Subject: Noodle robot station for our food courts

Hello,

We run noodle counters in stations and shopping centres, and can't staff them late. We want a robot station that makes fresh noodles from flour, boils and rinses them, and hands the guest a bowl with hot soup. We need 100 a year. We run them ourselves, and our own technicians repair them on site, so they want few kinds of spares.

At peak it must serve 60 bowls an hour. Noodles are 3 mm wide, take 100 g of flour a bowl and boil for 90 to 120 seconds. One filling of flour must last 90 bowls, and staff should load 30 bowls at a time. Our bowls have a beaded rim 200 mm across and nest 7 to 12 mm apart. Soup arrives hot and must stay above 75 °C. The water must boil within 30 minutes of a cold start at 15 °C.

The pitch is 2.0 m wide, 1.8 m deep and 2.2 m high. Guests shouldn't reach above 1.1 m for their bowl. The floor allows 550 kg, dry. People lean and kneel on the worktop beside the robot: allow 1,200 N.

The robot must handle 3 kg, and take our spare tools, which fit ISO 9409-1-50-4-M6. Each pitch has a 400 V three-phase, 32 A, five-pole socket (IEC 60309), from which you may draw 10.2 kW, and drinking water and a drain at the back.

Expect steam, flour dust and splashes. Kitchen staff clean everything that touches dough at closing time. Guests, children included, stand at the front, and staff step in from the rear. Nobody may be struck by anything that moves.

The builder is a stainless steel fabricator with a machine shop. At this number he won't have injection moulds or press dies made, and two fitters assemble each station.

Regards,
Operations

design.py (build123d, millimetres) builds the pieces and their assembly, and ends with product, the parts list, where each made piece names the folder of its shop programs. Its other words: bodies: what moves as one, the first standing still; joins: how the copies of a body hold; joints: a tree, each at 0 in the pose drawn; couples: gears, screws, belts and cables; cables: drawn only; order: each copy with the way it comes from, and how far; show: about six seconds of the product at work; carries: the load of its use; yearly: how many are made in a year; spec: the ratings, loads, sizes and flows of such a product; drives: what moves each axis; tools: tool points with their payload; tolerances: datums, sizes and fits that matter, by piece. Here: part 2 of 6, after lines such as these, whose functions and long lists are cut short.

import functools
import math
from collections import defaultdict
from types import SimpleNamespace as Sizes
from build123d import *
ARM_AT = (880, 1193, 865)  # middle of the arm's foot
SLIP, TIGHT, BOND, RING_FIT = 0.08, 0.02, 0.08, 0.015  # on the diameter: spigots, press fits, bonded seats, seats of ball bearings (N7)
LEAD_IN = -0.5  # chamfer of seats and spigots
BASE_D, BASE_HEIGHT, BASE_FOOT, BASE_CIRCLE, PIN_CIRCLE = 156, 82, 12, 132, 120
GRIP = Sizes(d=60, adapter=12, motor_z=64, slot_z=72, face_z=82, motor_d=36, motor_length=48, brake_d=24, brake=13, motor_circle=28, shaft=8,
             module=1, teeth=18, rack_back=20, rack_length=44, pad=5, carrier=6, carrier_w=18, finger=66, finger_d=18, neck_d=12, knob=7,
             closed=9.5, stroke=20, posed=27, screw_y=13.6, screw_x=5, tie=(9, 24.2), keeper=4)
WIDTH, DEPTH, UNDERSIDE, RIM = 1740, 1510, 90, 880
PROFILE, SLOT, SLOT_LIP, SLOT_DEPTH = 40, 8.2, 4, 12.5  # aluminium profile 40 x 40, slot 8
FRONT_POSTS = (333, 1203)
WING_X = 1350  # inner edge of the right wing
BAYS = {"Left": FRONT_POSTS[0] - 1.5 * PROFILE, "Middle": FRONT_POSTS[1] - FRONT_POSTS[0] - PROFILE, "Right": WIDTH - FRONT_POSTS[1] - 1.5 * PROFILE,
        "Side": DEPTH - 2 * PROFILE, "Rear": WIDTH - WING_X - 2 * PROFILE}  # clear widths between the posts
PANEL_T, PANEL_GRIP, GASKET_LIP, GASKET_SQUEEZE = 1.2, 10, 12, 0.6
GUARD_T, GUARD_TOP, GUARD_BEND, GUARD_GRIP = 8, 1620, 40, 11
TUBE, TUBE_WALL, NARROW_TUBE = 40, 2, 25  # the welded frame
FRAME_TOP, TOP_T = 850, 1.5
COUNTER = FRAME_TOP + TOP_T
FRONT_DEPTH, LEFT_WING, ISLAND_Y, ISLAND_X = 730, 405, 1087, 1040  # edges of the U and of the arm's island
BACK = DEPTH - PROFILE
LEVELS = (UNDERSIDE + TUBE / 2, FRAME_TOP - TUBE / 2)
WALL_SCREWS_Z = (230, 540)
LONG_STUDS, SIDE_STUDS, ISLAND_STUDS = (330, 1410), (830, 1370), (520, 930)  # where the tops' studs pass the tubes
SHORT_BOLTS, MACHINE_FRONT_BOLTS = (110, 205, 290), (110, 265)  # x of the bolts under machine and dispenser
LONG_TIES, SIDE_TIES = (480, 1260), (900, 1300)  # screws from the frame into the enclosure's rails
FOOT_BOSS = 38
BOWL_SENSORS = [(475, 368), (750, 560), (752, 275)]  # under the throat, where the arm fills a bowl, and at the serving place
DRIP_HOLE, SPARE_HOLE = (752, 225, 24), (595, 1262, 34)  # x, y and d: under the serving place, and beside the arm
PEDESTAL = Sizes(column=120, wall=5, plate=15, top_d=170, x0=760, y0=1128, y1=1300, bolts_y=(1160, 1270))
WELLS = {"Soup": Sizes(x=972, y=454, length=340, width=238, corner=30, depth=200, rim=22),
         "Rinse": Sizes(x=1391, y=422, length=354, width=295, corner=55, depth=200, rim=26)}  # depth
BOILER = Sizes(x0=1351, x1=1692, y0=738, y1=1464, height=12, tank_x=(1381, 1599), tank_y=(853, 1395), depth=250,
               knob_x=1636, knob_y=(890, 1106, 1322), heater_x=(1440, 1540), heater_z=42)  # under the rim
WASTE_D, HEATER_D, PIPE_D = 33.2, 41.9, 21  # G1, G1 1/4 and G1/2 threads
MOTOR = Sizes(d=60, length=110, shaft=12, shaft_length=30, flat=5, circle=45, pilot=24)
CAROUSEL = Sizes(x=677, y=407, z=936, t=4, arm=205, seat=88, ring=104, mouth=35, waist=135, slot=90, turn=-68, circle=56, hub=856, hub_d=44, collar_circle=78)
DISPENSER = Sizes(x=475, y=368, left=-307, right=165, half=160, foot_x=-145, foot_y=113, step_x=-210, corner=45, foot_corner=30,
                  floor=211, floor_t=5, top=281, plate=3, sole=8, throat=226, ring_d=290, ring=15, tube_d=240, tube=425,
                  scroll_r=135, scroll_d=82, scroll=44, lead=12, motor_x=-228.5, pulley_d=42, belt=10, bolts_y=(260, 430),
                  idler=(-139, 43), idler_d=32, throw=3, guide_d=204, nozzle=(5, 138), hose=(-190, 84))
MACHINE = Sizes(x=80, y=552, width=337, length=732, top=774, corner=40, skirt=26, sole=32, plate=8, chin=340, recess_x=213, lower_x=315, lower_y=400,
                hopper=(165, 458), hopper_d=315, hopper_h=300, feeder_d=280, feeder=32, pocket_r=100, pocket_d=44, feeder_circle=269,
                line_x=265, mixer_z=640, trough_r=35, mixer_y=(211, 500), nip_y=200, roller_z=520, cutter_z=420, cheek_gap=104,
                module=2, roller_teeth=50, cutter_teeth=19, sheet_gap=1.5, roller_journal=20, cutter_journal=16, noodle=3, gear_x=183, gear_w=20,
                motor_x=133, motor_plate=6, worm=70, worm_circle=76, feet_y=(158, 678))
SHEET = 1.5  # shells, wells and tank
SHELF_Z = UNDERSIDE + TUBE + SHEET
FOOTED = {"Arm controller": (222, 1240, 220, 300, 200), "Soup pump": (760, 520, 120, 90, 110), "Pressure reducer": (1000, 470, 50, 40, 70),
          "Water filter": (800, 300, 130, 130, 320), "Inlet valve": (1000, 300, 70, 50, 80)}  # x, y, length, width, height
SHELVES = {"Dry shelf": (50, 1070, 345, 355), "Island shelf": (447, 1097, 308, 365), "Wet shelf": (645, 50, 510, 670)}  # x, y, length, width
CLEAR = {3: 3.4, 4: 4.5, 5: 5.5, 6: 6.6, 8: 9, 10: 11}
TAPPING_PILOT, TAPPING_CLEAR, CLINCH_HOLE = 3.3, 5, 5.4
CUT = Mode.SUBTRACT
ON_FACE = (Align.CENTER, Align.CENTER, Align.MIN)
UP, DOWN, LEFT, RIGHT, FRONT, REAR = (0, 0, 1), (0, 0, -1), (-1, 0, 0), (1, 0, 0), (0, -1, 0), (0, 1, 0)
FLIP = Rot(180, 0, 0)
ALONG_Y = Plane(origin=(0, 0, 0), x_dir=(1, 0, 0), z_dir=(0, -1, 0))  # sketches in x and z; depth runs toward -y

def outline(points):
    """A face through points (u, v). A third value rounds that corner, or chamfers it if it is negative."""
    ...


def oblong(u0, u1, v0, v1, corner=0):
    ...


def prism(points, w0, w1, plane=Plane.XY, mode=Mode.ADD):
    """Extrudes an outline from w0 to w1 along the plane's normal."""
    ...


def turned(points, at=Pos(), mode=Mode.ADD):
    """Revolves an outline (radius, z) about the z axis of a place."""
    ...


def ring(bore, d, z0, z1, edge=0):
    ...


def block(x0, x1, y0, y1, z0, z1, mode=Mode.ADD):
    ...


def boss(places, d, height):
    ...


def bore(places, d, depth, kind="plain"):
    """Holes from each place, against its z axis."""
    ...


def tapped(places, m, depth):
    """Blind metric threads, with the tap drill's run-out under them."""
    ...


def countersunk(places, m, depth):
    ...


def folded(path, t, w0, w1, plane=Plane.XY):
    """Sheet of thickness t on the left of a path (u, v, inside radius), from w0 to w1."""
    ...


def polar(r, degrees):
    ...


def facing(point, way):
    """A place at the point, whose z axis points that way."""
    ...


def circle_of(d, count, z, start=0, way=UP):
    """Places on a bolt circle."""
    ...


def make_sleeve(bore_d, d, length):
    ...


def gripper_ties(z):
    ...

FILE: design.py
def make_rack_keeper():
    """Keeps both racks in, and shuts pinion and teeth off from the food; only the racks' pads pass its two slots."""
    g = GRIP
    with BuildPart() as keeper:
        Cylinder(g.d / 2, g.keeper, align=ON_FACE)
        for side in (-1, 1):
            prism([(side * u, side * v, edge) for u, v, edge in oblong(-1, g.d, g.screw_y - 3.5, g.screw_y + 3.5, 2)], 0, g.keeper, mode=CUT)
        bore(gripper_ties(g.keeper), CLEAR[4], g.keeper)
    return keeper.part


def make_jaw_carrier():
    g, half = GRIP, GRIP.carrier_w / 2
    with BuildPart() as carrier:
        prism(oblong(-half, half, -half, g.screw_y + 5, 3), 0, g.carrier)
        bore([Pos(x, g.screw_y, g.carrier) for x in (-g.screw_x, g.screw_x)], CLEAR[3], g.carrier)
        countersunk([FLIP], 6, g.carrier)
    return carrier.part


def make_finger():
    """Its neck lies in the notches of a basket's two grip plates, and its knob reaches under the lower one, so the basket hangs on a shoulder."""
    r, neck, length = GRIP.finger_d / 2, GRIP.neck_d / 2, GRIP.finger
    with BuildPart() as finger:
        turned([(0, 0), (r, 0), (r, 20), (neck, length - 34), (neck, length - GRIP.knob), (r, length - GRIP.knob), (r, length, 5), (0, length)])
        tapped([FLIP], 6, 12)
    return finger.part


# ================================================================ welded frame
SLEEVE_D, SLEEVE_WALL = {6: 12, 8: 14, 10: 16}, 2.5  # crush sleeves, welded in where a bolt passes a tube


def make_crush_sleeve(m):
    return make_sleeve(SLEEVE_D[m] - 2 * SLEEVE_WALL, SLEEVE_D[m], TUBE)


def make_frame_tube(length, upright_holes=(), cross_holes=(), width=TUBE):
    """Box tube along x from 0. Upright holes are (x, d); cross holes (x, d) run along y."""
    with BuildPart() as tube:
        prism(oblong(-width / 2, width / 2, -TUBE / 2, TUBE / 2, 4), 0, length, Plane.YZ)
        prism(oblong(TUBE_WALL - width / 2, width / 2 - TUBE_WALL, TUBE_WALL - TUBE / 2, TUBE / 2 - TUBE_WALL, 2), 0, length, Plane.YZ, CUT)
        for x, d in upright_holes:
            bore([Pos(x, 0, TUBE / 2)], d, TUBE)
        for x, d in cross_holes:
            bore([facing((x, width / 2, 0), REAR)], d, width)
    return tube.part


def make_long_tube():
    return make_frame_tube(WIDTH - 2 * PROFILE, [(x - PROFILE, SLEEVE_D[10]) for x in LONG_STUDS] + [(x - PROFILE, SLEEVE_D[8]) for x in MACHINE_FRONT_BOLTS],
                           [(x - PROFILE, SLEEVE_D[6]) for x in LONG_TIES])


def make_front_tube():
    return make_frame_tube(FRONT_DEPTH - PROFILE - 2 * TUBE, [(60, 5)])  # the hole vents it


def make_side_tube(width=TUBE):
    return make_frame_tube(BACK - FRONT_DEPTH, [(y - FRONT_DEPTH, SLEEVE_D[10]) for y in SIDE_STUDS], [(y - FRONT_DEPTH, SLEEVE_D[6]) for y in SIDE_TIES], width)


def make_short_tube():
    start = PROFILE + TUBE
    return make_frame_tube(LEFT_WING - TUBE - start, [(x - start, SLEEVE_D[8]) for x in SHORT_BOLTS])


def make_island_tube():
    return make_frame_tube(ISLAND_X - LEFT_WING - 2, [(x - LEFT_WING, SLEEVE_D[10]) for x in ISLAND_STUDS], [(x - LEFT_WING, TAPPING_PILOT) for x in DOOR_SCREWS_X])


def make_pedestal_tube():
    start = ISLAND_Y + TUBE
    return make_frame_tube(BACK - TUBE - start, [(y - start, SLEEVE_D[10]) for y in PEDESTAL.bolts_y])


def make_upright():
    holes = [(z - UNDERSIDE - TUBE, TAPPING_PILOT) for z in WALL_SCREWS_Z]
    return make_frame_tube(FRAME_TOP - UNDERSIDE - 2 * TUBE, holes, holes)


def make_foot_boss():
    with BuildPart() as socket_:
        turned([(8, 0, -1), (15, 0, -1), (15, FOOT_BOSS), (8, FOOT_BOSS)])
    return socket_.part


def make_foot():
    with BuildPart() as foot:
        turned([(0, 0), (16, 0), (16, 6, 2), (11, 14), (11, 26), (8, 26), (8, 76, -1), (0, 76)])
    return foot.part


def foot_screws(unit):
    x, y, length, _, _ = FOOTED[unit]
    return [(x + side * (length / 2 + 12), y) for side in (-1, 1)]


def on_plan(*places):
    return [(place.position.X, place.position.Y) for place in places]


def make_shelf(name):
    x0, y0, length, width = SHELVES[name]
    screws = BOX_SCREWS + [at for unit in FOOTED for at in foot_screws(unit)]
    with BuildPart() as shelf:
        prism(oblong(0, length, 0, width, 4), 0, SHEET)
        for points, d in ((screws, TAPPING_PILOT), (on_plan(FRAME_EARTH), 6), (on_plan(FRONT_SCANNER), SCANNER_LEAD), (on_plan(*[FRONT_SCANNER * tap for tap in SCANNER_TAPS]), CLEAR[4])):
            for x, y in points:
                if 0 < x - x0 < length and 0 < y - y0 < width:
                    bore([Pos(x - x0, y - y0, SHEET)], d, SHEET)
    return shelf.part


def make_carousel_bridge():
    half, length = 50, FRONT_DEPTH - PROFILE - 2 * TUBE
    with BuildPart() as bridge:
        folded([(half, -30), (half, 0, 4), (-half, 0, 4), (-half, -30)], 3, 0, length, Plane.XZ.offset(-length))
        carousel_holes(Pos(0, CAROUSEL.y - PROFILE - TUBE, 0), 3)
    return bridge.part


def make_pedestal_foot():
    p = PEDESTAL
    with BuildPart() as plate:
        prism(oblong(p.x0 - ARM_AT[0], ISLAND_X - ARM_AT[0], p.y0 - ARM_AT[1], p.y1 - ARM_AT[1], 10), 0, p.plate)
        bore([Pos(x - ARM_AT[0], y - ARM_AT[1], p.plate) for x, y in PEDESTAL_BOLTS], 12, p.plate)
        bore([Pos(0, 0, p.plate)], 50, p.plate)
    return plate.part


COLUMN_HOLE = facing((-PEDESTAL.column / 2, 0, 120), LEFT)  # for the arm's cable


def make_pedestal_column():
    p, half = PEDESTAL, PEDESTAL.column / 2
    length = ARM_AT[2] - UNDERSIDE - TUBE - 2 * p.plate
    with BuildPart() as column:
        prism(oblong(-half, half, -half, half, 10), 0, length)
        prism(oblong(p.wall - half, half - p.wall, p.wall - half, half - p.wall, 10 - p.wall), 0, length, mode=CUT)
        bore([COLUMN_HOLE], 24, p.wall)
    return column.part


def make_pedestal_top():
    p = PEDESTAL
    with BuildPart() as plate:
        ring(40, p.top_d, -p.plate, 0)
        bore(circle_of(BASE_CIRCLE, 4, 0, 45), 8, p.plate)
        bore(circle_of(PIN_CIRCLE, 2, 0), 6 - TIGHT, 8)
    return plate.part


# ================================================================ enclosure and guards
def profile_outline():
    half, gap, lip, floor = PROFILE / 2, SLOT / 2, PROFILE / 2 - SLOT_LIP, PROFILE / 2 - SLOT_DEPTH
    side = [(half, -half, 3), (half, -gap), (lip, -gap), (lip, -10), (floor + 5, -10), (floor, -5), (floor, 5), (floor + 5, 10), (lip, 10), (lip, gap), (half, gap)]
    return [(u * c - v * s, u * s + v * c, *edge) for c, s in ((1, 0), (0, 1), (-1, 0), (0, -1)) for u, v, *edge in side]


PROFILE_VOIDS = [oblong(x - 2.7, x + 2.7, y - 2.7, y + 2.7, 1) for x in (-15, 15) for y in (-15, 15)]


@functools.cache
def profile_face():
    with BuildSketch() as face:
        add(outline(profile_outline()))
        for void in PROFILE_VOIDS:
            add(outline(void), mode=CUT)
        Circle(3.4, mode=CUT)  # core hole of M8
    return face.sketch


def make_profile(length, threads=(), key_holes=(), upright_holes=()):
    """Slotted profile along z; a rail lies with x up. threads: (end, depth) of its tapped ends; key holes, both ways or upright only, let a key reach the screws in its slots."""
    with BuildPart() as bar:
        extrude(profile_face(), length, dir=UP)
        for end, depth in threads:
            bore([Pos(0, 0, length) if end else FLIP], 8, depth)
        for z in key_holes:
            bore([facing((PROFILE / 2, 0, z), RIGHT), facing((0, PROFILE / 2, z), REAR)], 6, PROFILE)
        for z in upright_holes:
            bore([facing((PROFILE / 2, 0, z), RIGHT)], 6, PROFILE)
    return bar.part


def make_corner_post():
    return make_profile(RIM - UNDERSIDE, key_holes=(PROFILE / 2, RIM - UNDERSIDE - PROFILE / 2))


def make_middle_post():
    length = RIM - UNDERSIDE - PROFILE
    return make_profile(length, ((0, 20),), (length - PROFILE / 2,))


def make_rail(length, upright_holes=()):
    return make_profile(length, ((0, 20), (1, 20)), upright_holes=upright_holes)


def make_front_rail():
    return make_rail(WIDTH - 2 * PROFILE, [x - PROFILE for x in FRONT_POSTS])


# The middle top rail is screwed first, and then bars the key's way to its neighbours: their inner ends have an anchor, which a set screw in the top slot draws tight
ANCHOR = Sizes(length=34, screw_z=22, seat=1.5)


def make_anchored_rail(length, anchor_end):
    floor, reach = PROFILE / 2 - SLOT_DEPTH, ANCHOR.screw_z - SLOT_LIP
    with BuildPart() as rail:
        add(make_profile(length, ((1 - anchor_end, 20),)))
        bore([facing((floor, 0, length - reach if anchor_end else reach), RIGHT)], 6, floor - 1.5)
    return rail.part


def make_rail_anchor():
    """Its head bears on the lips of the post's slot at z = 0; the ramp that the set screw draws on is drawn flat"""
    with BuildPart() as anchor:
        turned([(0, -ANCHOR.length), (3.35, -ANCHOR.length, -0.5), (3.35, 0), (0, 0)])
        prism(oblong(-10, 10, -7, 7, 2), 0, 3.5)
        block(ANCHOR.seat, 4, -4, 4, -ANCHOR.screw_z - 3.5, 3.5 - ANCHOR.screw_z, CUT)
    return anchor.part


def make_counter_seal(length):
    """Shuts a top rail's inner slot, and its lip the joint to the counter. It lies as the rail does, and faces +y; its corners are filled with silicone"""
    face, foot, half, lips = PROFILE / 2, COUNTER - RIM + PROFILE / 2, SLOT / 2, PROFILE / 2 - SLOT_LIP
    with BuildPart() as seal:
        prism([(foot, face), (-half, face), (-half, lips), (-half - 0.6, lips), (1 - half, lips - 3), (half - 1, lips - 3), (half + 0.6, lips), (half, lips), (half, face),
               (half + 1, face), (half + 1, face + 1), (foot + 2, face + 1), (foot + 1, face + 4), (foot, face + 4)], 4.5, length - 4.5)
    return seal.part


def make_slot_nut():
    """Slot nut M6; it bears on the slot's lips at z = 0."""
    with BuildPart() as nut:
        prism([(-7, 0), (7, 0), (7, -3), (4, -6.5), (-4, -6.5), (-7, -3)], -10, 10, Plane.YZ)
        bore([Pos()], 6, 6.5)
    return nut.part


PANEL_HEIGHT = RIM - UNDERSIDE - 2 * PROFILE


def make_panel(width, holes=(), openings=()):
    with BuildPart() as panel:
        prism(oblong(-PANEL_GRIP, width + PANEL_GRIP, -PANEL_GRIP, PANEL_HEIGHT + PANEL_GRIP), -PANEL_T / 2, PANEL_T / 2)
        for x, y, d in holes:
            bore([Pos(x, y, PANEL_T / 2)], d, PANEL_T)
        for opening in openings:
            prism(opening, -PANEL_T, PANEL_T, mode=CUT)
    return panel.part


def make_panel_gasket(width):
    """Four mitred lengths of strip; drawn as one frame"""
    grip, reach = PANEL_GRIP, SLOT_DEPTH + GASKET_SQUEEZE
    with BuildPart() as gasket:
        block(-reach, width + reach, -reach, PANEL_HEIGHT + reach, -SLOT / 2 - GASKET_SQUEEZE, SLOT / 2 + GASKET_SQUEEZE)
        block(GASKET_LIP, width - GASKET_LIP, GASKET_LIP, PANEL_HEIGHT - GASKET_LIP, -SLOT, SLOT, CUT)
        block(-grip, width + grip, -grip, PANEL_HEIGHT + grip, -PANEL_T / 2, PANEL_T / 2, CUT)
    return gasket.part


def make_guard(path):
    """Hot-bent acrylic that stands in the slots of the top rails, and is notched over the posts."""
    with BuildPart() as guard:
        folded(path, GUARD_T, RIM - GUARD_GRIP, GUARD_TOP)
        for x, y, *bend in path:
            reach = 60 if bend else PROFILE
            block(x - reach, x + reach, y - reach, y + reach, RIM - GUARD_GRIP, RIM, CUT)
    return guard.part


GUARD_OUT = (PROFILE - GUARD_T) / 2


def make_left_guard():
    return make_guard([(GUARD_OUT, DEPTH - 5), (GUARD_OUT, GUARD_OUT, GUARD_BEND), (FRONT_POSTS[0] - 5, GUARD_OUT)])


def make_right_guard():
    x, y = WIDTH - GUARD_OUT, DEPTH - GUARD_OUT
    return make_guard([(FRONT_POSTS[1] - 5, GUARD_OUT), (x, GUARD_OUT, GUARD_BEND), (x, y, GUARD_BEND), (WING_X + 5, y)])


# ================================================================ inner walls and tops
DOOR_SCREWS_X = (470, 980)
INNER_WALL_SCREWS = [facing((x, y, z), way) for z in WALL_SCREWS_Z for x, y, way in (
    (LEFT_WING + PANEL_T, 1040, RIGHT), (620, FRONT_DEPTH + PANEL_T, REAR), (1180, FRONT_DEPTH + PANEL_T, REAR), (WING_X - PANEL_T, BACK - TUBE / 2, LEFT))]
ISLAND_COVER_SCREWS = [facing((x, y, z), way) for z in WALL_SCREWS_Z for x, y, way in (
    (ISLAND_X + PANEL_T, ISLAND_Y + TUBE / 2, RIGHT), (ISLAND_X - TUBE / 2, BACK + PANEL_T, REAR), (LEFT_WING - TUBE / 2, BACK + PANEL_T, REAR), (PROFILE + TUBE / 2, BACK + PANEL_T, REAR))]
# Island cover and inner wall lap the enclosure's two free rear posts, and are screwed to slot nuts in them: they tie its top, and so the guards, to the frame
POST_TIES_Z, POST_LAP = (740, 820), 36
COVER_TIES = [facing((PROFILE + PANEL_T, DEPTH - PROFILE / 2, z), RIGHT) for z in POST_TIES_Z]
WALL_TIES = [facing((WING_X - PANEL_T, DEPTH - PROFILE / 2, z), LEFT) for z in POST_TIES_Z]
DOOR_SCREWS = [facing((x, ISLAND_Y - PANEL_T, z), FRONT) for x in (LEFT_WING + TUBE / 2, ISLAND_X - TUBE / 2) for z in WALL_SCREWS_Z]
FASCIA_SCREWS = [facing((x, ISLAND_Y - PANEL_T, LEVELS[1]), FRONT) for x in DOOR_SCREWS_X]
STOP_BUTTONS = [facing((900, BACK + PANEL_T, 740), REAR), facing((1630, DEPTH - PROFILE / 2 + PANEL_T / 2, 760), REAR), facing(((PROFILE - PANEL_T) / 2, 150, 740), LEFT)]
RESET_BUTTON = Pos(0, 80, 0) * STOP_BUTTONS[2]  # outside the guard and the scanners' fields; whoever steps into the cell takes its key along
MAINS_GLAND = facing((900, BACK + PANEL_T, 180), REAR)
# One scanner hangs under the wet shelf, and looks out under the serving bay; the other stands off the island's rear corner, for the aisle and the floor behind
FRONT_SCANNER, SCANNER = Pos(sum(FRONT_POSTS) / 2, 135, SHELF_Z - SHEET) * FLIP, Pos(ISLAND_X + 57, BACK + 52, 200)
SCANNER_TAPS, SCANNER_LEAD = [Pos(u, 0, 0) * FLIP for u in (-36, 36)], 16
SCANNER_SHELF = Sizes(y0=1360, y1=1570, width=108, flange=60, t=3)
SHELF_SCREWS = [facing((ISLAND_X + PANEL_T, y, z), RIGHT) for y in (1372, 1415) for z in (152, 182)]
SCANNER_GROMMET = facing((ISLAND_X + PANEL_T, 1340, 160), RIGHT)
HOSE_HOLES = [(x, 200) for x in (1440, 1500, 1560, 1620)]  # x and z of the water inlet and the three drains in the rear panel
# Hatches to the plumbing, in the inner wall, and to the heaters, in the rear panel: half width and height of the opening, and the cover's overlaps
WALL_HATCH, HEATER_HATCH = Sizes(u=220, v=300, side=20, end=20), Sizes(u=84, v=50, side=3, end=20)


def upright_at(point, way):
    """A place on an upright sheet, with its y axis up."""
    return Plane(origin=point, x_dir=Vector(UP).cross(Vector(way)), z_dir=way).location


WALL_HATCHES = [upright_at((900, FRONT_DEPTH + PANEL_T, 470), REAR), upright_at((WING_X - PANEL_T, 1070, 470), LEFT)]
HEATER_HATCH_AT = upright_at((sum(BOILER.heater_x) / 2, DEPTH - PROFILE / 2 + PANEL_T / 2, 654), REAR)
COVER_EARTH, PANEL_EARTH = upright_at((250, BACK, 450), FRONT), upright_at((1660, DEPTH - (PROFILE + PANEL_T) / 2, 450), FRONT)


def hatch_screws(hatch, z):
    return [Pos(su * (hatch.u - 20), sv * (hatch.v + hatch.end / 2), z) for su in (-1, 1) for sv in (-1, 1)]


def make_hatch(hatch):
    u, v = hatch.u + hatch.side, hatch.v + hatch.end
    with BuildPart() as cover:
        prism(oblong(-u, u, -v, v, 6), 0, PANEL_T)
        bore(hatch_screws(hatch, PANEL_T), TAPPING_CLEAR, PANEL_T)
    return cover.part


def make_inner_wall():
    with BuildPart() as wall:
        folded([(LEFT_WING, ISLAND_Y - 2), (LEFT_WING, FRONT_DEPTH, 1.5), (WING_X, FRONT_DEPTH, 1.5), (WING_X, BACK + POST_LAP)], PANEL_T, UNDERSIDE, FRAME_TOP - 1)
        bore(INNER_WALL_SCREWS, TAPPING_CLEAR, PANEL_T)
        bore(WALL_TIES, CLEAR[6], PANEL_T)
        for place in WALL_HATCHES:
            prism(oblong(-WALL_HATCH.u, WALL_HATCH.u, -WALL_HATCH.v, WALL_HATCH.v, 10), -PANEL_T, 0, Plane(place), CUT)
            bore([place * screw for screw in hatch_screws(WALL_HATCH, 0)], TAPPING_PILOT, PANEL_T)
    return wall.part


def make_island_cover():
    x, y = ISLAND_X + PANEL_T, BACK + PANEL_T
    with BuildPart() as cover:
        folded([(x, ISLAND_Y - PANEL_T), (x, y, 1.5), (PROFILE + PANEL_T, y, 1.5), (PROFILE + PANEL_T, BACK + POST_LAP)], PANEL_T, UNDERSIDE, FRAME_TOP - 1)
        bore(ISLAND_COVER_SCREWS, TAPPING_CLEAR, PANEL_T)
        bore(COVER_TIES, CLEAR[6], PANEL_T)
        bore(SHELF_SCREWS, TAPPING_PILOT, PANEL_T)
        for place, d in ((STOP_BUTTONS[0], 22.3), (MAINS_GLAND, 25.3), (SCANNER_GROMMET, 16), (COVER_EARTH, 6)):
            bore([place], d, PANEL_T)
        prism(box_outline(-1.5, 3), -y, -BACK, ALONG_Y, CUT)  # for the switch box's lid
    return cover.part


def make_scanner_shelf():
    s, x, z = SCANNER_SHELF, ISLAND_X + PANEL_T, SCANNER.position.Z
    with BuildPart() as shelf:
        folded([(x + s.width, z), (x, z, 3), (x, z - s.flange)], s.t, -s.y1, -s.y0, ALONG_Y)
        bore([place * Pos(0, 0, s.t) for place in SHELF_SCREWS], TAPPING_CLEAR, s.t)
        bore([SCANNER * tap * FLIP for tap in SCANNER_TAPS], CLEAR[4], s.t)
        bore([SCANNER], SCANNER_LEAD, s.t)
    return shelf.part


def make_island_sheet(z0, z1, screws):
    with BuildPart() as sheet:
        block(LEFT_WING + 2, ISLAND_X - 0.5, ISLAND_Y - PANEL_T, ISLAND_Y, z0, z1)
        bore(screws, TAPPING_CLEAR, PANEL_T)
    return sheet.part


def make_island_door():
    return make_island_sheet(UNDERSIDE, FRAME_TOP - TUBE + 1, DOOR_SCREWS)


def make_island_fascia():
    return make_island_sheet(FRAME_TOP - TUBE + 5, FRAME_TOP - 0.5, FASCIA_SCREWS)


def make_rear_panel():
    start, foot = WING_X + PROFILE, UNDERSIDE + PROFILE
    local = lambda place: (place.position.X - start, place.position.Z - foot)
    (x, z), h = local(HEATER_HATCH_AT), HEATER_HATCH
    holes = [(*local(STOP_BUTTONS[1]), 22.3), (*local(PANEL_EARTH), 6), *[(u - start, v - foot, 36) for u, v in HOSE_HOLES], *[(*local(HEATER_HATCH_AT * screw), TAPPING_PILOT) for screw in hatch_screws(h, 0)]]
    return make_panel(WIDTH - PROFILE - start, holes, [oblong(x - h.u, x + h.u, z - h.v, z + h.v, 10)])


def make_left_side_panel():
    holes = [(place.position.Y - PROFILE, place.position.Z - UNDERSIDE - PROFILE, 22.3) for place in (STOP_BUTTONS[2], RESET_BUTTON)]
    return make_panel(BAYS["Side"], holes)


TUBE_X = (PROFILE + TUBE / 2, LEFT_WING - TUBE / 2, WING_X + NARROW_TUBE / 2, WIDTH - PROFILE - TUBE / 2)
STUDS = {"Front top": [(x, y) for x in LONG_STUDS for y in (PROFILE + TUBE / 2, FRONT_DEPTH - TUBE / 2)],
         "Left top": [(TUBE_X[0], y) for y in SIDE_STUDS] + [(x, BACK - TUBE / 2) for x in ISLAND_STUDS] + [(ISLAND_STUDS[0], ISLAND_Y + TUBE / 2)],
         "Right top": [(x, y) for x in TUBE_X[2:] for y in SIDE_STUDS]}
MACHINE_BOLTS = [(x, MACHINE.y + MACHINE.feet_y[0]) for x in MACHINE_FRONT_BOLTS] + [(x, MACHINE.y + MACHINE.feet_y[1]) for x in SHORT_BOLTS[::2]]
DISPENSER_BOLTS = [(x, y) for x in SHORT_BOLTS[1:] for y in DISPENSER.bolts_y]
PEDESTAL_BOLTS = [(x, y) for x in (PEDESTAL.x0 + TUBE / 2, ISLAND_X - TUBE / 2) for y in PEDESTAL.bolts_y]
MACHINE_HOLE, DISPENSER_HOLE = (150, 1000), (245, 360)  # for their cables
CABLE_HOLES = {"Left top": MACHINE_HOLE, "Front top": DISPENSER_HOLE}


def top_holes(points, d):
    bore([Pos(x, y, TOP_T) for x, y in points], d, TOP_T)


def make_front_top():
    with BuildPart() as top:
        prism(oblong(PROFILE + 0.5, WIDTH - PROFILE - 0.5, PROFILE + 0.5, FRONT_DEPTH + 2), 0, TOP_T)
        for w in WELLS.values():
            prism(oblong(w.x - w.length / 2 - 4, w.x + w.length / 2 + 4, w.y - w.width / 2 - 4, w.y + w.width / 2 + 4, w.corner + 4), 0, TOP_T, mode=CUT)
        carousel_holes(Pos(CAROUSEL.x, CAROUSEL.y, TOP_T), TOP_T)
        top_holes(STUDS["Front top"], 6)
        top_holes(MACHINE_BOLTS[:2] + DISPENSER_BOLTS, 10)
        top_holes([DISPENSER_HOLE], 40)
        top_holes(BOWL_SENSORS, 12.3)
        top_holes([DRIP_HOLE[:2]], DRIP_HOLE[2] + 2 * TUBE_WALL)
    return top.part


def make_left_top():
    x0, y0 = PROFILE + 0.5, FRONT_DEPTH + 2.5
    with BuildPart() as top:
        prism([(x0, y0), (LEFT_WING + 12, y0), (LEFT_WING + 12, ISLAND_Y - 2, 4), (ISLAND_X + 2, ISLAND_Y - 2, 2), (ISLAND_X + 2, BACK + 18, 2), (x0, BACK + 18)], 0, TOP_T)
        top_holes(STUDS["Left top"], 6)
        top_holes(MACHINE_BOLTS[2:], 10)
        top_holes([MACHINE_HOLE], 40)
        top_holes([ARM_AT[:2]], PEDESTAL.top_d + 3)
        top_holes([SPARE_HOLE[:2]], SPARE_HOLE[2])
    return top.part


# The island's top lies on a plate, which carries a knee; its lugs on the frame leave the pedestal its way in
PLATE_T, PLATE_LUG = 5, (45, 12, 6)
LUG_Z = FRAME_TOP - PLATE_T - PLATE_LUG[2]
PLATE_LUGS = [Pos(x, ISLAND_Y + TUBE, LUG_Z) for x in (420, 575, 730)]
PLATE_LUGS += [Pos(x, BACK - TUBE, LUG_Z) * Rot(0, 0, 180) for x in (465, 620, 775, 885)]
PLATE_LUGS += [Pos(ISLAND_X - TUBE, y, LUG_Z) * Rot(0, 0, 90) for y in (1138, 1365)]


def make_island_plate():
    with BuildPart() as plate:
        prism(oblong(LEFT_WING + 1, ISLAND_X - TUBE - 1, ISLAND_Y + TUBE + 1, BACK - TUBE - 1), FRAME_TOP - PLATE_T, FRAME_TOP)
        bore([Pos(*ARM_AT[:2], FRAME_TOP)], PEDESTAL.top_d + 3, PLATE_T)
        bore([Pos(*SPARE_HOLE[:2], FRAME_TOP)], SPARE_HOLE[2] + 6, PLATE_T)
    return plate.part


def make_right_top():
    b = BOILER
    with BuildPart() as top:
        prism(oblong(WING_X - 2, WIDTH - PROFILE - 0.5, FRONT_DEPTH + 2.5, BACK - 0.5), 0, TOP_T)
        prism(oblong(WING_X + NARROW_TUBE + 1, WIDTH - PROFILE - TUBE - 1, b.tank_y[0] - 8, b.tank_y[1] + 8, 4), 0, TOP_T, mode=CUT)
        top_holes(STUDS["Right top"], 6)
    return top.part


# ================================================================ wells and boiler
def make_well_rim(w):
    with BuildPart() as rim:
        prism(oblong(-w.length / 2 - w.rim, w.length / 2 + w.rim, -w.width / 2 - w.rim, w.width / 2 + w.rim, 6), 0, 3)
        prism(oblong(-w.length / 2, w.length / 2, -w.width / 2, w.width / 2, w.corner), 0, 3, mode=CUT)
    return rim.part


RINSE_INLET, RINSE_OVERFLOW = [facing((x, -WELLS["Rinse"].width / 2 - SHEET, z), FRONT) for x, z in ((-50, -25), (50, -55))]


def make_well_wall(w, fittings=()):
    """The rear half of a well's wall; turned round, it is the front half."""
    x, y = w.length / 2 + SHEET, w.width / 2 + SHEET
    with BuildPart() as wall:
        folded([(x, 0), (x, y, w.corner), (-x, y, w.corner), (-x, 0)], SHEET, -w.depth, 0)
        for place in fittings:
            bore([Rot(0, 0, 180) * place], PIPE_D + 0.8, SHEET)
    return wall.part


SOUP_OUTLET, SOUP_MAT = (-110, WELLS["Soup"].width / 4), (280, 140, 2)  # the soup is kept at 85 C, and pumped to a nozzle under the dispenser's head
SOUP_MAT_REAR = 28  # the heating mat ends short of the waste's nut
# The soup well is bedded in silicone and carries a mains heater, so it has an earth stud of its own, welded under its floor
SOUP_EARTH = Pos(WELLS["Soup"].x - 150, WELLS["Soup"].y, COUNTER - WELLS["Soup"].depth - SHEET) * Rot(0, 0, 90) * FLIP
WELD_STUD = Sizes(flange_d=13, flange=1.5, length=16)


def make_well_floor(w, outlets=()):
    x, y = w.length / 2 + SHEET, w.width / 2 + SHEET
    with BuildPart() as floor:
        prism(oblong(-x, x, -y, y, w.corner + SHEET), -SHEET, 0)
        bore([Pos(0, w.width / 4)], WASTE_D + 0.8, SHEET)
        for at in outlets:
            bore([Pos(*at)], PIPE_D + 0.8, SHEET)
    return floor.part


def make_boiler_rim():
    b, top = BOILER, BOILER.height
    with BuildPart() as rim:
        folded([(b.x1, 0), (b.x1, top, 1.5), (b.x0, top, 1.5), (b.x0, 0)], SHEET, -b.y1 + 4, -b.y0 - 4, ALONG_Y)
        folded([(b.y1, 0), (b.y1, top, 1.5), (b.y0, top, 1.5), (b.y0, 0)], SHEET, b.x0 + 4, b.x1 - 4, Plane.YZ)
        prism(oblong(*b.tank_x, *b.tank_y, 3), 0, top, mode=CUT)
        bore([Pos(b.knob_x, y, top) for y in b.knob_y], 10.3, SHEET)
    return rim.part


TANK_TOP = BOILER.height - SHEET
TANK_FLOOR = TANK_TOP - BOILER.depth
TANK_X = sum(BOILER.tank_x) / 2
HEATERS = [facing((x, BOILER.tank_y[1] + SHEET, TANK_FLOOR + BOILER.heater_z), REAR) for x in BOILER.heater_x]
# The float holds the water 94 mm over the basket's floor; the overflow lies above it, and the inlet above both
TANK_INLET, TANK_OVERFLOW, TANK_FLOAT = [facing((TANK_X + x, BOILER.tank_y[0] - SHEET, z), FRONT) for x, z in ((-60, -22), (10, -48), (65, -66))]
TANK_WASTE = Pos(TANK_X, BOILER.tank_y[1] - 90, TANK_FLOOR)


def make_tank():
    (x0, x1), (y0, y1) = BOILER.tank_x, BOILER.tank_y
    with BuildPart() as tank:
        folded([(y0 - SHEET, TANK_TOP), (y0 - SHEET, TANK_FLOOR - SHEET, 3), (y1 + SHEET, TANK_FLOOR - SHEET, 3), (y1 + SHEET, TANK_TOP)], SHEET, x0, x1, Plane.YZ)
        bore([TANK_WASTE], WASTE_D + 0.8, SHEET)
        bore([TANK_INLET, TANK_OVERFLOW, TANK_FLOAT], PIPE_D + 0.8, SHEET)
        bore(HEATERS, HEATER_D + 0.8, SHEET)
    return tank.part


def make_tank_side():
    y0, y1 = BOILER.tank_y[0] - SHEET, BOILER.tank_y[1] + SHEET
    with BuildPart() as side:
        prism([(y0, TANK_TOP), (y0, TANK_FLOOR - SHEET, 4.5), (y1, TANK_FLOOR - SHEET, 4.5), (y1, TANK_TOP)], 0, SHEET, Plane.YZ)
    return side.part


def make_tank_jacket():
    (x0, x1), (y0, y1) = BOILER.tank_x, BOILER.tank_y
    with BuildPart() as jacket:
        block(x0 - 26, x1 + 26, y0, y1, TANK_FLOOR - 26, -65)
        block(x0 - SHEET, x1 + SHEET, y0, y1, TANK_FLOOR - SHEET, 0, CUT)
        bore([TANK_WASTE], 80, 30)
    return jacket.part

BASKET = Sizes(handle=110, rim_z=110, body_d=124, bar=8, rod=10, plates=(133.5, 154.5), plate_t=3, notch=10.4)  # the handle stands far enough out for the wrist to clear the noodle machine
BASKET_AT = Pos(TANK_X - 25, BOILER.tank_y[0] + 42 + BASKET.handle, COUNTER + TANK_FLOOR + 80)
# Three portions boil at once: two more baskets hang behind the first, with their handles toward the arm
BASKET_PITCH, REAR_BASKET_X = 150, TANK_X + 32
REAR_BASKETS = [Pos(REAR_BASKET_X, BASKET_AT.position.Y + k * BASKET_PITCH, BASKET_AT.position.Z) * Rot(0, 0, -90) for k in (1, 2)]


def make_basket():
    """Basket with an upright handle at -y; its mesh is drawn as a wall"""
    r, z = BASKET.body_d / 2, BASKET.rim_z
    with BuildPart() as basket:
        turned([(0, 0), (r - 10, 0, 10), (r, z), (r + 4, z), (r + 4, z + 4), (r - 1, z + 4), (r - 11, 1, 9), (0, 1)])
        boss([facing((0, 0.5 - r, z - 1), FRONT)], BASKET.bar, BASKET.handle - r + 0.5)
        boss([Pos(0, -BASKET.handle, z - 6)], BASKET.rod, 56)
    return basket.part


def make_basket_seat():
    """Spans the tank over the water. A basket's taper centres it in its hole, it hangs by its rim, and the slot keys its handle"""
    (x0, x1), (x, y, _), t = BOILER.tank_x, BASKET_AT.position, 3
    reach, slot, notch = BASKET.handle - 10, BASKET.bar / 2 + 0.3, 55  # from a hole's centre to the edge by its handle; half widths
    front, back = y - reach, REAR_BASKETS[-1].position.Y + 80
    with BuildPart() as seat:
        prism([(x0, front), (x + 45, front, 4), (x + 45, front + 30, 8), (x1, front + 30), (x1, back), (x0, back)], -t, 0)  # the float swings before it
        for place in (BASKET_AT, *REAR_BASKETS):
            at = Pos(0, 0, -place.position.Z) * place
            bore([at], BASKET.body_d + 1, t)
            prism(oblong(-slot, slot, -reach, 0), -t, 0, Plane(at), CUT)
            if place is not BASKET_AT:
                prism(oblong(-notch, notch, -2 * reach, -reach, 8), -t, 0, Plane(at), CUT)  # round the handle; steam leaves here
    return seat.part


def make_grip_plate():
    """Its two notches centre the fingers."""
    apex = BASKET.notch
    side = [(18, -11, 1), (18, apex - 18), (apex, 0, 1), (18, 18 - apex), (18, 11, 1)]
    with BuildPart() as plate:
        prism(side + [(-u, -v, *edge) for u, v, *edge in side], 0, BASKET.plate_t)
        bore([Pos(0, 0, BASKET.plate_t)], BASKET.rod, BASKET.plate_t)
    return plate.part


def make_fitting(d, flange, inside, outside, passage):
    """A fitting with a flange at z = 0..inside and its thread toward -z."""
    with BuildPart() as fitting:
        turned([(passage / 2, inside), (flange / 2, inside, -1), (flange / 2, 0), (d / 2, 0), (d / 2, -outside, -1), (passage / 2, -outside)])
    return fitting.part


def make_waste():
    return make_fitting(WASTE_D, 56, 2, 45, 25)


def make_waste_plug():
    with BuildPart() as plug:
        turned([(0, -8), (12.5, -8, -1), (12.5, 2), (20, 2), (20, 5, 1), (5, 6), (5, 14), (9, 16), (9, 20, 2), (0, 20)])
    return plug.part


VALVE_Z, VALVE_LENGTH = -30, 110


def make_drain_valve():
    """Its socket G1 opens upward at z = 0, and its actuator stands toward -y; ball and spindle are not drawn"""
    with BuildPart() as valve:
        turned([(WASTE_D / 2, 0), (21, 0, -1), (21, -VALVE_LENGTH, -1), (12.5, -VALVE_LENGTH), (12.5, -16), (WASTE_D / 2, -16)])
        boss([facing((0, -17, -40), FRONT)], 22, 15)
        prism(oblong(-32, 32, -95, -32, 6), -72, -8)
    return valve.part


def make_tank_connector():
    return make_fitting(PIPE_D, 32, 8, 25, 12)


def make_float_switch():
    with BuildPart() as switch:
        turned([(0, -70), (8.5, -70, 3), (8.5, -20), (PIPE_D / 2, -20), (PIPE_D / 2, 0), (15, 0), (15, 14, -1), (0, 14)])
    return switch.part


def make_heater():
    with BuildPart() as heater:
        turned([(0, -18), (HEATER_D / 2, -18), (HEATER_D / 2, 0), (30, 0), (30, 12), (26, 12), (26, 50, 4), (0, 50)])
        boss(circle_of(24, 6, -18, 0, DOWN), 8, 400)
    return heater.part


def make_thermostat():
    """Capillary thermostat; its threaded bush passes the rim at z = 0."""
    with BuildPart() as body:
        block(-17, 17, -22, 22, -40, -SHEET)
        boss([Pos(0, 0, -SHEET)], 10, 6)
        bore([Pos(0, 0, 5)], 6.06, 20)
    return body.part


def make_thermostat_spindle():
    with BuildPart() as spindle:
        turned([(0, -15), (3, -15), (3, 20, -0.3), (0, 20)])
        block(2, 4, -3, 3, 8, 20, CUT)
    return spindle.part


KNOB_FLUTES = [polar(16.5, 30 + 60 * k) for k in range(6)]


def make_knob():
    with BuildPart() as knob:
        turned([(9, 1), (17, 1), (17, 6, -1), (15, 6), (15, 26, 3), (0, 26), (0, 21), (3.01, 21), (3.01, 6), (9, 6)])
        bore([Pos(x, y, 26) for x, y in KNOB_FLUTES], 8, 18)
        bore([facing((15, 0, 14), RIGHT)], 4, 13)
    return knob.part


# ================================================================ gearmotors
def motor_screws(face):
    return [face * place for place in circle_of(MOTOR.circle, 4, 0, 45)]


def motor_holes(face, depth):
    bore([face], MOTOR.pilot + 0.4, depth)
    bore(motor_screws(face), CLEAR[5], depth)


def make_gearmotor():
    m = MOTOR
    with BuildPart() as motor:
        turned([(0, -m.length), (m.d / 2 - 4, -m.length, 3), (m.d / 2 - 4, -45), (m.d / 2, -45), (m.d / 2, 0, LEAD_IN), (m.pilot / 2, 0), (m.pilot / 2, 2), (0, 2)])
        bore([Pos(0, 0, 2)], m.shaft + 0.06, 27)
        bore(motor_screws(Pos()), 5, 12)
    return motor.part


def make_gearmotor_shaft():
    m = MOTOR
    with BuildPart() as shaft:
        turned([(0, -25), (m.shaft / 2, -25), (m.shaft / 2, m.shaft_length, LEAD_IN), (0, m.shaft_length)])
        block(m.flat, m.shaft, -m.shaft, m.shaft, 4, m.shaft_length, CUT)
    return shaft.part


# ================================================================ carousel
def make_carousel_plate():
    c = CAROUSEL
    reach = ((c.ring - c.waist) ** 2 - c.arm**2) / (2 * (c.waist - c.ring) - c.arm)  # centre of the arc that touches two seats
    touch = Vector(polar(reach, 60)) + (Vector(c.arm, 0) - Vector(polar(reach, 60))).normalized() * (reach - c.waist)
    with BuildPart() as plate:
        with BuildSketch():
            Polygon(*[Vector(u, v).rotate(Axis.Z, 120 * k) for k in range(3) for u, v in ((touch.X, -touch.Y), (c.arm, 0), (touch.X, touch.Y))], align=None)
            with PolarLocations(c.arm, 3):
                Circle(c.ring)
            with PolarLocations(reach, 3, 60):
                Circle(reach - c.waist, mode=CUT)
            with PolarLocations(c.arm, 3):
                Circle(c.seat, mode=CUT)
                Polygon((0, 0), polar(2 * c.ring, -c.mouth), polar(2 * c.ring, c.mouth), align=None, mode=CUT)
            with PolarLocations(reach, 3, 60):
                SlotArc(Edge.make_circle(reach - c.slot, start_angle=165, end_angle=195), 8, mode=CUT)
        extrude(amount=c.t, dir=UP)
        countersunk(circle_of(c.circle, 4, c.t, 45), 5, c.t)
    return plate.part


SEAT_ROD, SEAT_R, SEAT_GAP = 10, 96, 37  # the rim of a bowl seat; half its gap in degrees


def make_seat_rim():
    with BuildPart() as rim:
        with BuildSketch(Plane.XZ.rotated((0, 0, SEAT_GAP))) as rod:
            with Locations((SEAT_R, 0)):
                Circle(SEAT_ROD / 2)
        revolve(axis=Axis.Z, revolution_arc=360 - 2 * SEAT_GAP)
    return rim.part


COLLAR_SCREWS, HUB_SCREW_Z = circle_of(CAROUSEL.collar_circle, 4, 0, 45, DOWN), 11


def carousel_holes(face, depth):
    motor_holes(face, depth)
    bore([face * place * FLIP for place in COLLAR_SCREWS], CLEAR[5], depth)


def make_carousel_collar():
    """A plain bearing round the hub, which takes a hand's weight off the motor's shaft"""
    c, r = CAROUSEL, CAROUSEL.hub_d / 2 + 0.15
    top = c.z - COUNTER - 12
    with BuildPart() as collar:
        turned([(29, 0), (46, 0), (46, 20), (32, 34), (32, top, -1), (r, top, LEAD_IN), (r, 4), (29, 4)])
        tapped(COLLAR_SCREWS, 5, 13.5)
        bore([Rot(0, 0, c.turn) * facing((46, 0, c.hub + HUB_SCREW_Z - COUNTER), RIGHT)], 7, 26)  # way for the key of the hub's set screw
    return collar.part


def make_carousel_hub():
    c, height, r = CAROUSEL, CAROUSEL.z - CAROUSEL.hub, CAROUSEL.hub_d / 2
    seat = FRAME_TOP - 3 + MOTOR.shaft_length - c.hub
    with BuildPart() as hub:
        turned([(MOTOR.shaft / 2 + 0.01, 0, LEAD_IN), (r, 0, -1), (r, height - 10), (34, height - 10), (34, height, -0.5), (0, height), (0, seat), (MOTOR.shaft / 2 + 0.01, seat)])
        bore(circle_of(c.circle, 4, height, 45), 5, 10)
        bore([facing((r, 0, HUB_SCREW_Z), RIGHT)], 6, 18)
    return hub.part


# ================================================================ bowl dispenser
SCROLLS = [polar(DISPENSER.scroll_r, 45 + 90 * k) for k in range(4)]
SCROLL_Z = DISPENSER.floor + DISPENSER.floor_t
# Two rollers on the belt's back give each scroll's pulley six teeth of wrap; turned on their eccentric studs, they tension it
IDLERS = [(DISPENSER.idler[0], side * DISPENSER.idler[1]) for side in (1, -1)]
IDLER_STUD = 20


def head_outline():
    d = DISPENSER
    return [(d.left, -d.half), (d.right, -d.half, d.corner + SHEET), (d.right, d.half, d.corner + SHEET), (d.step_x, d.half), (d.step_x, d.foot_y), (d.left, d.foot_y)]


def make_head_plate(z, t, motor=False):
    d = DISPENSER
    with BuildPart() as plate:
        prism(head_outline(), z, z + t)
        bore([Pos(0, 0, z + t)], d.throat, t)
        bore([Pos(x, y, z + t) for x, y in SCROLLS], CLEAR[5], t)
        if motor:
            motor_holes(Pos(d.motor_x, 0, z + t), t)
            bore([Pos(x + d.throw, y, z + t) for x, y in IDLERS], 6, t)
            bore([Pos(*d.nozzle, z + t)], 12.5, t)
            bore([Pos(*d.hose, z + t)], 18, t)
    return plate.part


def make_head_wall():
    d = DISPENSER
    with BuildPart() as wall:
        folded([(d.left, -d.half), (d.right, -d.half, d.corner), (d.right, d.half, d.corner), (d.step_x, d.half)], SHEET, SCROLL_Z, d.top)
    return wall.part


def make_head_back():
    d = DISPENSER
    with BuildPart() as wall:
        folded([(d.step_x, d.half - SHEET), (d.step_x, d.foot_y, 2), (d.left, d.foot_y, 2), (d.left, SHEET - d.half)], SHEET, SCROLL_Z, d.top)
    return wall.part


def make_foot_wall():
    d = DISPENSER
    with BuildPart() as wall:
        folded([(d.left, -d.half), (d.foot_x, -d.half, d.foot_corner), (d.foot_x, d.foot_y, d.foot_corner), (d.left, d.foot_y)], SHEET, 0, d.floor)
    return wall.part


def make_foot_back():
    d = DISPENSER
    with BuildPart() as wall:
        block(d.left, d.left + SHEET, SHEET - d.half, d.foot_y - SHEET, 0, d.floor)
    return wall.part


def make_foot_sole():
    d = DISPENSER
    x, y0, y1 = d.foot_x - SHEET, SHEET - d.half, d.foot_y - SHEET
    with BuildPart() as sole:
        prism([(d.left + SHEET, y0), (x, y0, d.foot_corner), (x, y1, d.foot_corner), (d.left + SHEET, y1)], 0, d.sole)
        prism(oblong(d.motor_x - 50, d.motor_x + 50, -80, 42, 20), 0, d.sole, mode=CUT)
        bore([Pos(x - d.x, y - d.y, d.sole) for x, y in DISPENSER_BOLTS], 8, d.sole)
    return sole.part


LINER_HALF = 25  # degrees


def make_throat_liner():
    d = DISPENSER
    with BuildPart() as liner:
        with BuildSketch(Plane.XZ.rotated((0, 0, -LINER_HALF))):
            with Locations((d.throat / 2, SCROLL_Z)):
                Rectangle(SHEET, d.top - SCROLL_Z - 0.5, align=Align.MIN)
        revolve(axis=Axis.Z, revolution_arc=2 * LINER_HALF)
    return liner.part


def make_throat_ring():
    d, seat = DISPENSER, DISPENSER.tube_d / 2 + 0.3
    with BuildPart() as collar:
        turned([(d.throat / 2, 0), (d.ring_d / 2, 0), (d.ring_d / 2, d.ring, 4), (seat, d.ring, LEAD_IN), (seat, 5), (d.throat / 2, 5)])
        tapped([facing((x, y, 0), DOWN) for x, y in SCROLLS], 5, 10.5)
    return collar.part


def make_clear_tube(d, wall, length):
    with BuildPart() as tube:
        ring(d - 2 * wall, d, 0, length)
    return tube.part


def make_scroll_sleeve():
    with BuildPart() as sleeve:
        ring(CLEAR[5], 12, 0, DISPENSER.top - SCROLL_Z, -0.3)
    return sleeve.part


SCROLL_GROOVE, SCROLL_DEPTH, SCROLL_HUB = 6, 8, 20
BLUNT = Sizes(r=37.9, d=10, depth=2, bottom=(-35, 15), top=(-15, 35))  # arcs that take the feather ends off the flight; degrees


def make_scroll():
    """A worm whose groove carries the rims of the nested bowls; one turn lets one bowl go."""
    d, r = DISPENSER, DISPENSER.scroll_d / 2
    z0, z1 = SCROLL_HUB, SCROLL_HUB + d.scroll
    with BuildSketch(Plane.XZ) as section:
        with Locations((r - SCROLL_DEPTH, 0)):
            Rectangle(SCROLL_DEPTH + 1, SCROLL_GROOVE, align=Align.MIN)
    one_turn = Solid.sweep(section.sketch.face(), Wire([Edge.make_helix(d.lead, d.lead, r)]), is_frenet=True)
    with BuildPart() as scroll:
        turned([(6.1, 0), (10 - TIGHT, 0, LEAD_IN), (10 - TIGHT, z0 - 3), (14, z0 - 3), (14, z0), (r, z0), (r, z1), (6.1, z1)])
        for k in range(-1, 4):
            with Locations(Pos(0, 0, z0 + 1 + k * d.lead)):
                add(one_turn, mode=CUT)
        for z, (start, end) in ((z0 - 1, BLUNT.bottom), (z1 - BLUNT.depth, BLUNT.top)):
            with BuildSketch(Plane.XY.offset(z)):
                SlotArc(Edge.make_circle(BLUNT.r, start_angle=start, end_angle=end), BLUNT.d)
            extrude(amount=BLUNT.depth + 1, dir=UP, mode=CUT)
        bore([facing((10, 0, PULLEY_SCREW.position.Z + 2), RIGHT)], 4.2, 5)  # the pulley's screw stands in it as a pin, and times the scroll
    return scroll.part


PULLEY_SCREW = facing((DISPENSER.pulley_d / 2, 0, DISPENSER.belt / 2 + 2.5), RIGHT)


def make_pulley(bore_d):
    """The teeth of pulleys and belt are not drawn"""
    d = DISPENSER
    with BuildPart() as pulley:
        turned([(bore_d / 2, 0), (d.pulley_d / 2 + 1, 0), (d.pulley_d / 2 + 1, 2), (d.pulley_d / 2, 2), (d.pulley_d / 2, d.belt + 3), (d.pulley_d / 2 + 1, d.belt + 3), (d.pulley_d / 2 + 1, d.belt + 5), (bore_d / 2, d.belt + 5)])
        bore([PULLEY_SCREW], 4, (d.pulley_d - bore_d) / 2 + 1)
    return pulley.part


def make_idler_stud():
    with BuildPart() as stud:
        turned([(0, 0), (12, 0), (12, 3.5), (8, 3.5), (8, 17), (11, 17), (11, IDLER_STUD), (0, IDLER_STUD)])
        bore([Pos(DISPENSER.throw, 0, IDLER_STUD)], CLEAR[6], IDLER_STUD)
    return stud.part


def make_idler_roller():
    with BuildPart() as roller:
        ring(16.06, DISPENSER.idler_d, 3.7, 16.8, -0.4)
    return roller.part


def belt_face(out):
    """The area within a line that runs round pulleys and idlers, this far outside the belt's toothed side."""
    d = DISPENSER
    pulley, idler = d.pulley_d / 2 + out, out - BELT_T - d.idler_d / 2
    wheels = list(zip([*SCROLLS[:2], IDLERS[0], (d.motor_x, 0), IDLERS[1], *SCROLLS[2:]], (pulley, pulley, idler, pulley, idler, pulley, pulley)))
    spans = []
    for (a, r0), (b, r1) in zip(wheels, wheels[1:] + wheels[:1]):
        span = Vector(b) - Vector(a)
        outward = span.normalized().rotate(Axis.Z, -math.degrees(math.acos((r0 - r1) / span.length)))
        spans.append((Vector(a) + outward * r0, Vector(b) + outward * r1))
    with BuildSketch() as face:
        with BuildLine():
            for (start, end), (onward, _) in zip(spans, spans[1:] + spans[:1]):
                Line(start, end)
                TangentArc(end, onward, tangent=end - start)
        make_face()
    return face.sketch


BELT_T = 2


def make_belt():
    with BuildPart() as belt:
        extrude(belt_face(BELT_T), DISPENSER.belt, dir=UP)
        extrude(belt_face(0), DISPENSER.belt, dir=UP, mode=CUT)
    return belt.part


def make_bowl_guide():
    """One of four clear ribs, which centre the stack from the tube's mouth down past the scrolls"""
    d = DISPENSER
    inner, throat, wall, seat = d.guide_d / 2, d.throat / 2 - 0.3, d.tube_d / 2 - 4.1, d.top + d.plate + 5
    with BuildPart() as rib:
        prism([(inner, d.floor + 2, 2), (throat, d.floor + 2), (throat, seat + 0.3), (wall, seat + 0.3), (wall, seat + d.tube), (wall - 4, seat + d.tube), (inner, seat + d.tube - 40)], -4, 4, ALONG_Y)
    return rib.part


def make_soup_nozzle():
    return make_fitting(12, 20, 8, 18, 6)


def make_bowl_sensor():
    """Its face lies flush on the counter"""
    with BuildPart() as sensor:
        turned([(0, -45), (6, -45, -0.5), (6, 0), (8, 0), (8, 1, -0.5), (0, 1)])
    return sensor.part


# ================================================================ noodle machine: hood
HOOD_END_SCREWS = [facing((x, y, MACHINE.sole + MACHINE.plate / 2), way) for x, y, way in ((30, 0, FRONT), (190, 0, FRONT), (30, MACHINE.length, REAR), (290, MACHINE.length, REAR))]
FACE_X = MACHINE.width - 2
FEEDER_SCREWS = [Pos(*MACHINE.hopper) * place for place in circle_of(MACHINE.feeder_circle, 6, 0, 30)]
FLOUR_INLET = (MACHINE.hopper[0] - MACHINE.pocket_r, MACHINE.hopper[1])
WINDOW, DISPLAY, KEYPAD, TICKET = (24, 572, 530, 750), (600, 720, 510, 745), (604, 680, 392, 488), (604, 690, 352, 380)  # y0, y1, z0, z1 on the face
TRIM, HANDLE = (10, 588, 342, 514), (190, 366, 716, 728)
WINDOW_SCREWS = [facing((0, y, z), RIGHT) for y in (WINDOW[0] + 36, WINDOW[1] - 36) for z in (WINDOW[2] + 7, WINDOW[3] - 7)]  # the window comes off for cleaning
TRIM_SCREWS = [facing((0, y, z), RIGHT) for y in (TRIM[0] + 36, TRIM[1] - 36) for z in (TRIM[2] + 7, TRIM[3] - 7)]  # so does the trim
CUTTER_OPENING = (24, 400, 356, 500)  # behind the trim
SWITCH, SWITCH_KEY = (13, 36, 26), (13, 36, 13)  # coded safety switches behind window and trim, and their actuators
SWITCHES = {"Machine window": (410, 516, 546), "Face trim": (345, 502, 485)}  # y, z of the switch, z of its actuator
SWEEPER = Sizes(hub=40, lift=6, t=10, tip=150, disc=270, disc_t=2, screws=13)


def side_outline(inset=0):
    m = MACHINE
    return [(inset, m.skirt), (m.length - inset, m.skirt), (m.length - inset, m.top - inset, m.corner + SHEET - inset), (inset, m.top - inset, m.corner + SHEET - inset)]


def make_hood():
    m = MACHINE
    with BuildPart() as hood:
        folded([(m.length, m.skirt), (m.length, m.top, m.corner), (0, m.top, m.corner), (0, m.skirt)], SHEET, 0, FACE_X, Plane.YZ)
        prism([(m.recess_x, 0), (m.width, 0), (m.width, m.chin), (m.recess_x, m.chin, 40)], -SHEET, 0, ALONG_Y, CUT)
        block(m.lower_x, m.width, m.length - SHEET, m.length, 0, m.chin, CUT)
        bore([Pos(0, 0, m.top) * place for place in FEEDER_SCREWS], CLEAR[4], SHEET)
        bore([Pos(*FLOUR_INLET, m.top)], m.pocket_d, SHEET)
        bore([Pos(*m.hopper, m.top)], SWEEPER.hub + 2, SHEET)
        bore(HOOD_END_SCREWS, CLEAR[4], SHEET)
    return hood.part


def make_hood_side():
    with BuildPart() as side:
        prism(side_outline(SHEET), 0, SHEET, Plane.YZ)
        for k in range(8):  # vents
            prism(oblong(480, 660, 120 + 16 * k, 126 + 16 * k, 2.9), 0, SHEET, Plane.YZ, CUT)
    return side.part


def shrunk(window, by):
    return window[0] + by, window[1] - by, window[2] + by, window[3] - by


def make_machine_face():
    m = MACHINE
    with BuildPart() as face:
        prism([(0, m.chin), (m.length, m.chin, 20), (m.length, m.top, 12), (0, m.top, m.corner + SHEET)], FACE_X, m.width, Plane.YZ)
        prism(oblong(*shrunk(WINDOW, 14), 8), FACE_X, m.width, Plane.YZ, CUT)
        prism(oblong(*CUTTER_OPENING, 8), FACE_X, m.width, Plane.YZ, CUT)
        bore([Pos(m.width, 0, 0) * place for place in WINDOW_SCREWS + TRIM_SCREWS], CLINCH_HOLE, 2)
        for window in (DISPLAY, KEYPAD, TICKET):
            prism(oblong(*shrunk(window, 5.8)), FACE_X, m.width, Plane.YZ, CUT)
    return face.part


def make_face_plate(window, t, corner, screws=()):
    with BuildPart() as plate:
        prism(oblong(*window, corner), 0, t, Plane.YZ)
        for place in screws:
            bore([Pos(t, 0, 0) * place], 5.5, t)  # room for the acrylic to grow
    return plate.part


def make_window_handle():
    with BuildPart() as handle:
        block(0, 10, *HANDLE)
    return handle.part


def make_face_unit(window, depth):
    """A snap-in unit: its bezel lies on the face, and two sprung catches hook behind the sheet."""
    y0, y1, z0, z1 = shrunk(window, 6)
    back = FACE_X - MACHINE.width
    with BuildPart() as unit:
        prism(oblong(*window, 5), 0, 3, Plane.YZ)
        block(-depth, 0, y0, y1, z0, z1)
        for z, out in ((z0, -1), (z1, 1)):
            prism([(0, z), (0, z - 3 * out), (2 - depth, z - 3 * out), (2 - depth, z - 1.2 * out), (-0.5, z - 1.2 * out), (-0.5, z)], -y1, -y0, ALONG_Y, CUT)
            prism([(back, z), (back, z + 0.7 * out), (back - 4, z)], 10 - y1, -y0 - 10, ALONG_Y)
    return unit.part


def make_hopper_floor():
    m = MACHINE
    with BuildPart() as floor:
        with Locations(m.hopper):
            Cylinder(m.hopper_d / 2, 4, align=ON_FACE)
        bore([Pos(*FLOUR_INLET, 4)], m.pocket_d, 4)
        bore([Pos(*m.hopper, 4)], SWEEPER.hub + 1, 4)
        countersunk([Pos(0, 0, 4) * place for place in FEEDER_SCREWS], 4, 4)
    return floor.part


def make_hopper_lid():
    with BuildPart() as lid:
        Cylinder(MACHINE.hopper_d / 2, 4, align=ON_FACE)
        bore([Pos(0, 0, 4)], 22, 4)  # finger hole
    return lid.part


def make_lid_spigot():
    """Centres the lid in the hopper"""
    with BuildPart() as spigot:
        ring(MACHINE.hopper_d - 34, MACHINE.hopper_d - 10, -10, 0)
    return spigot.part
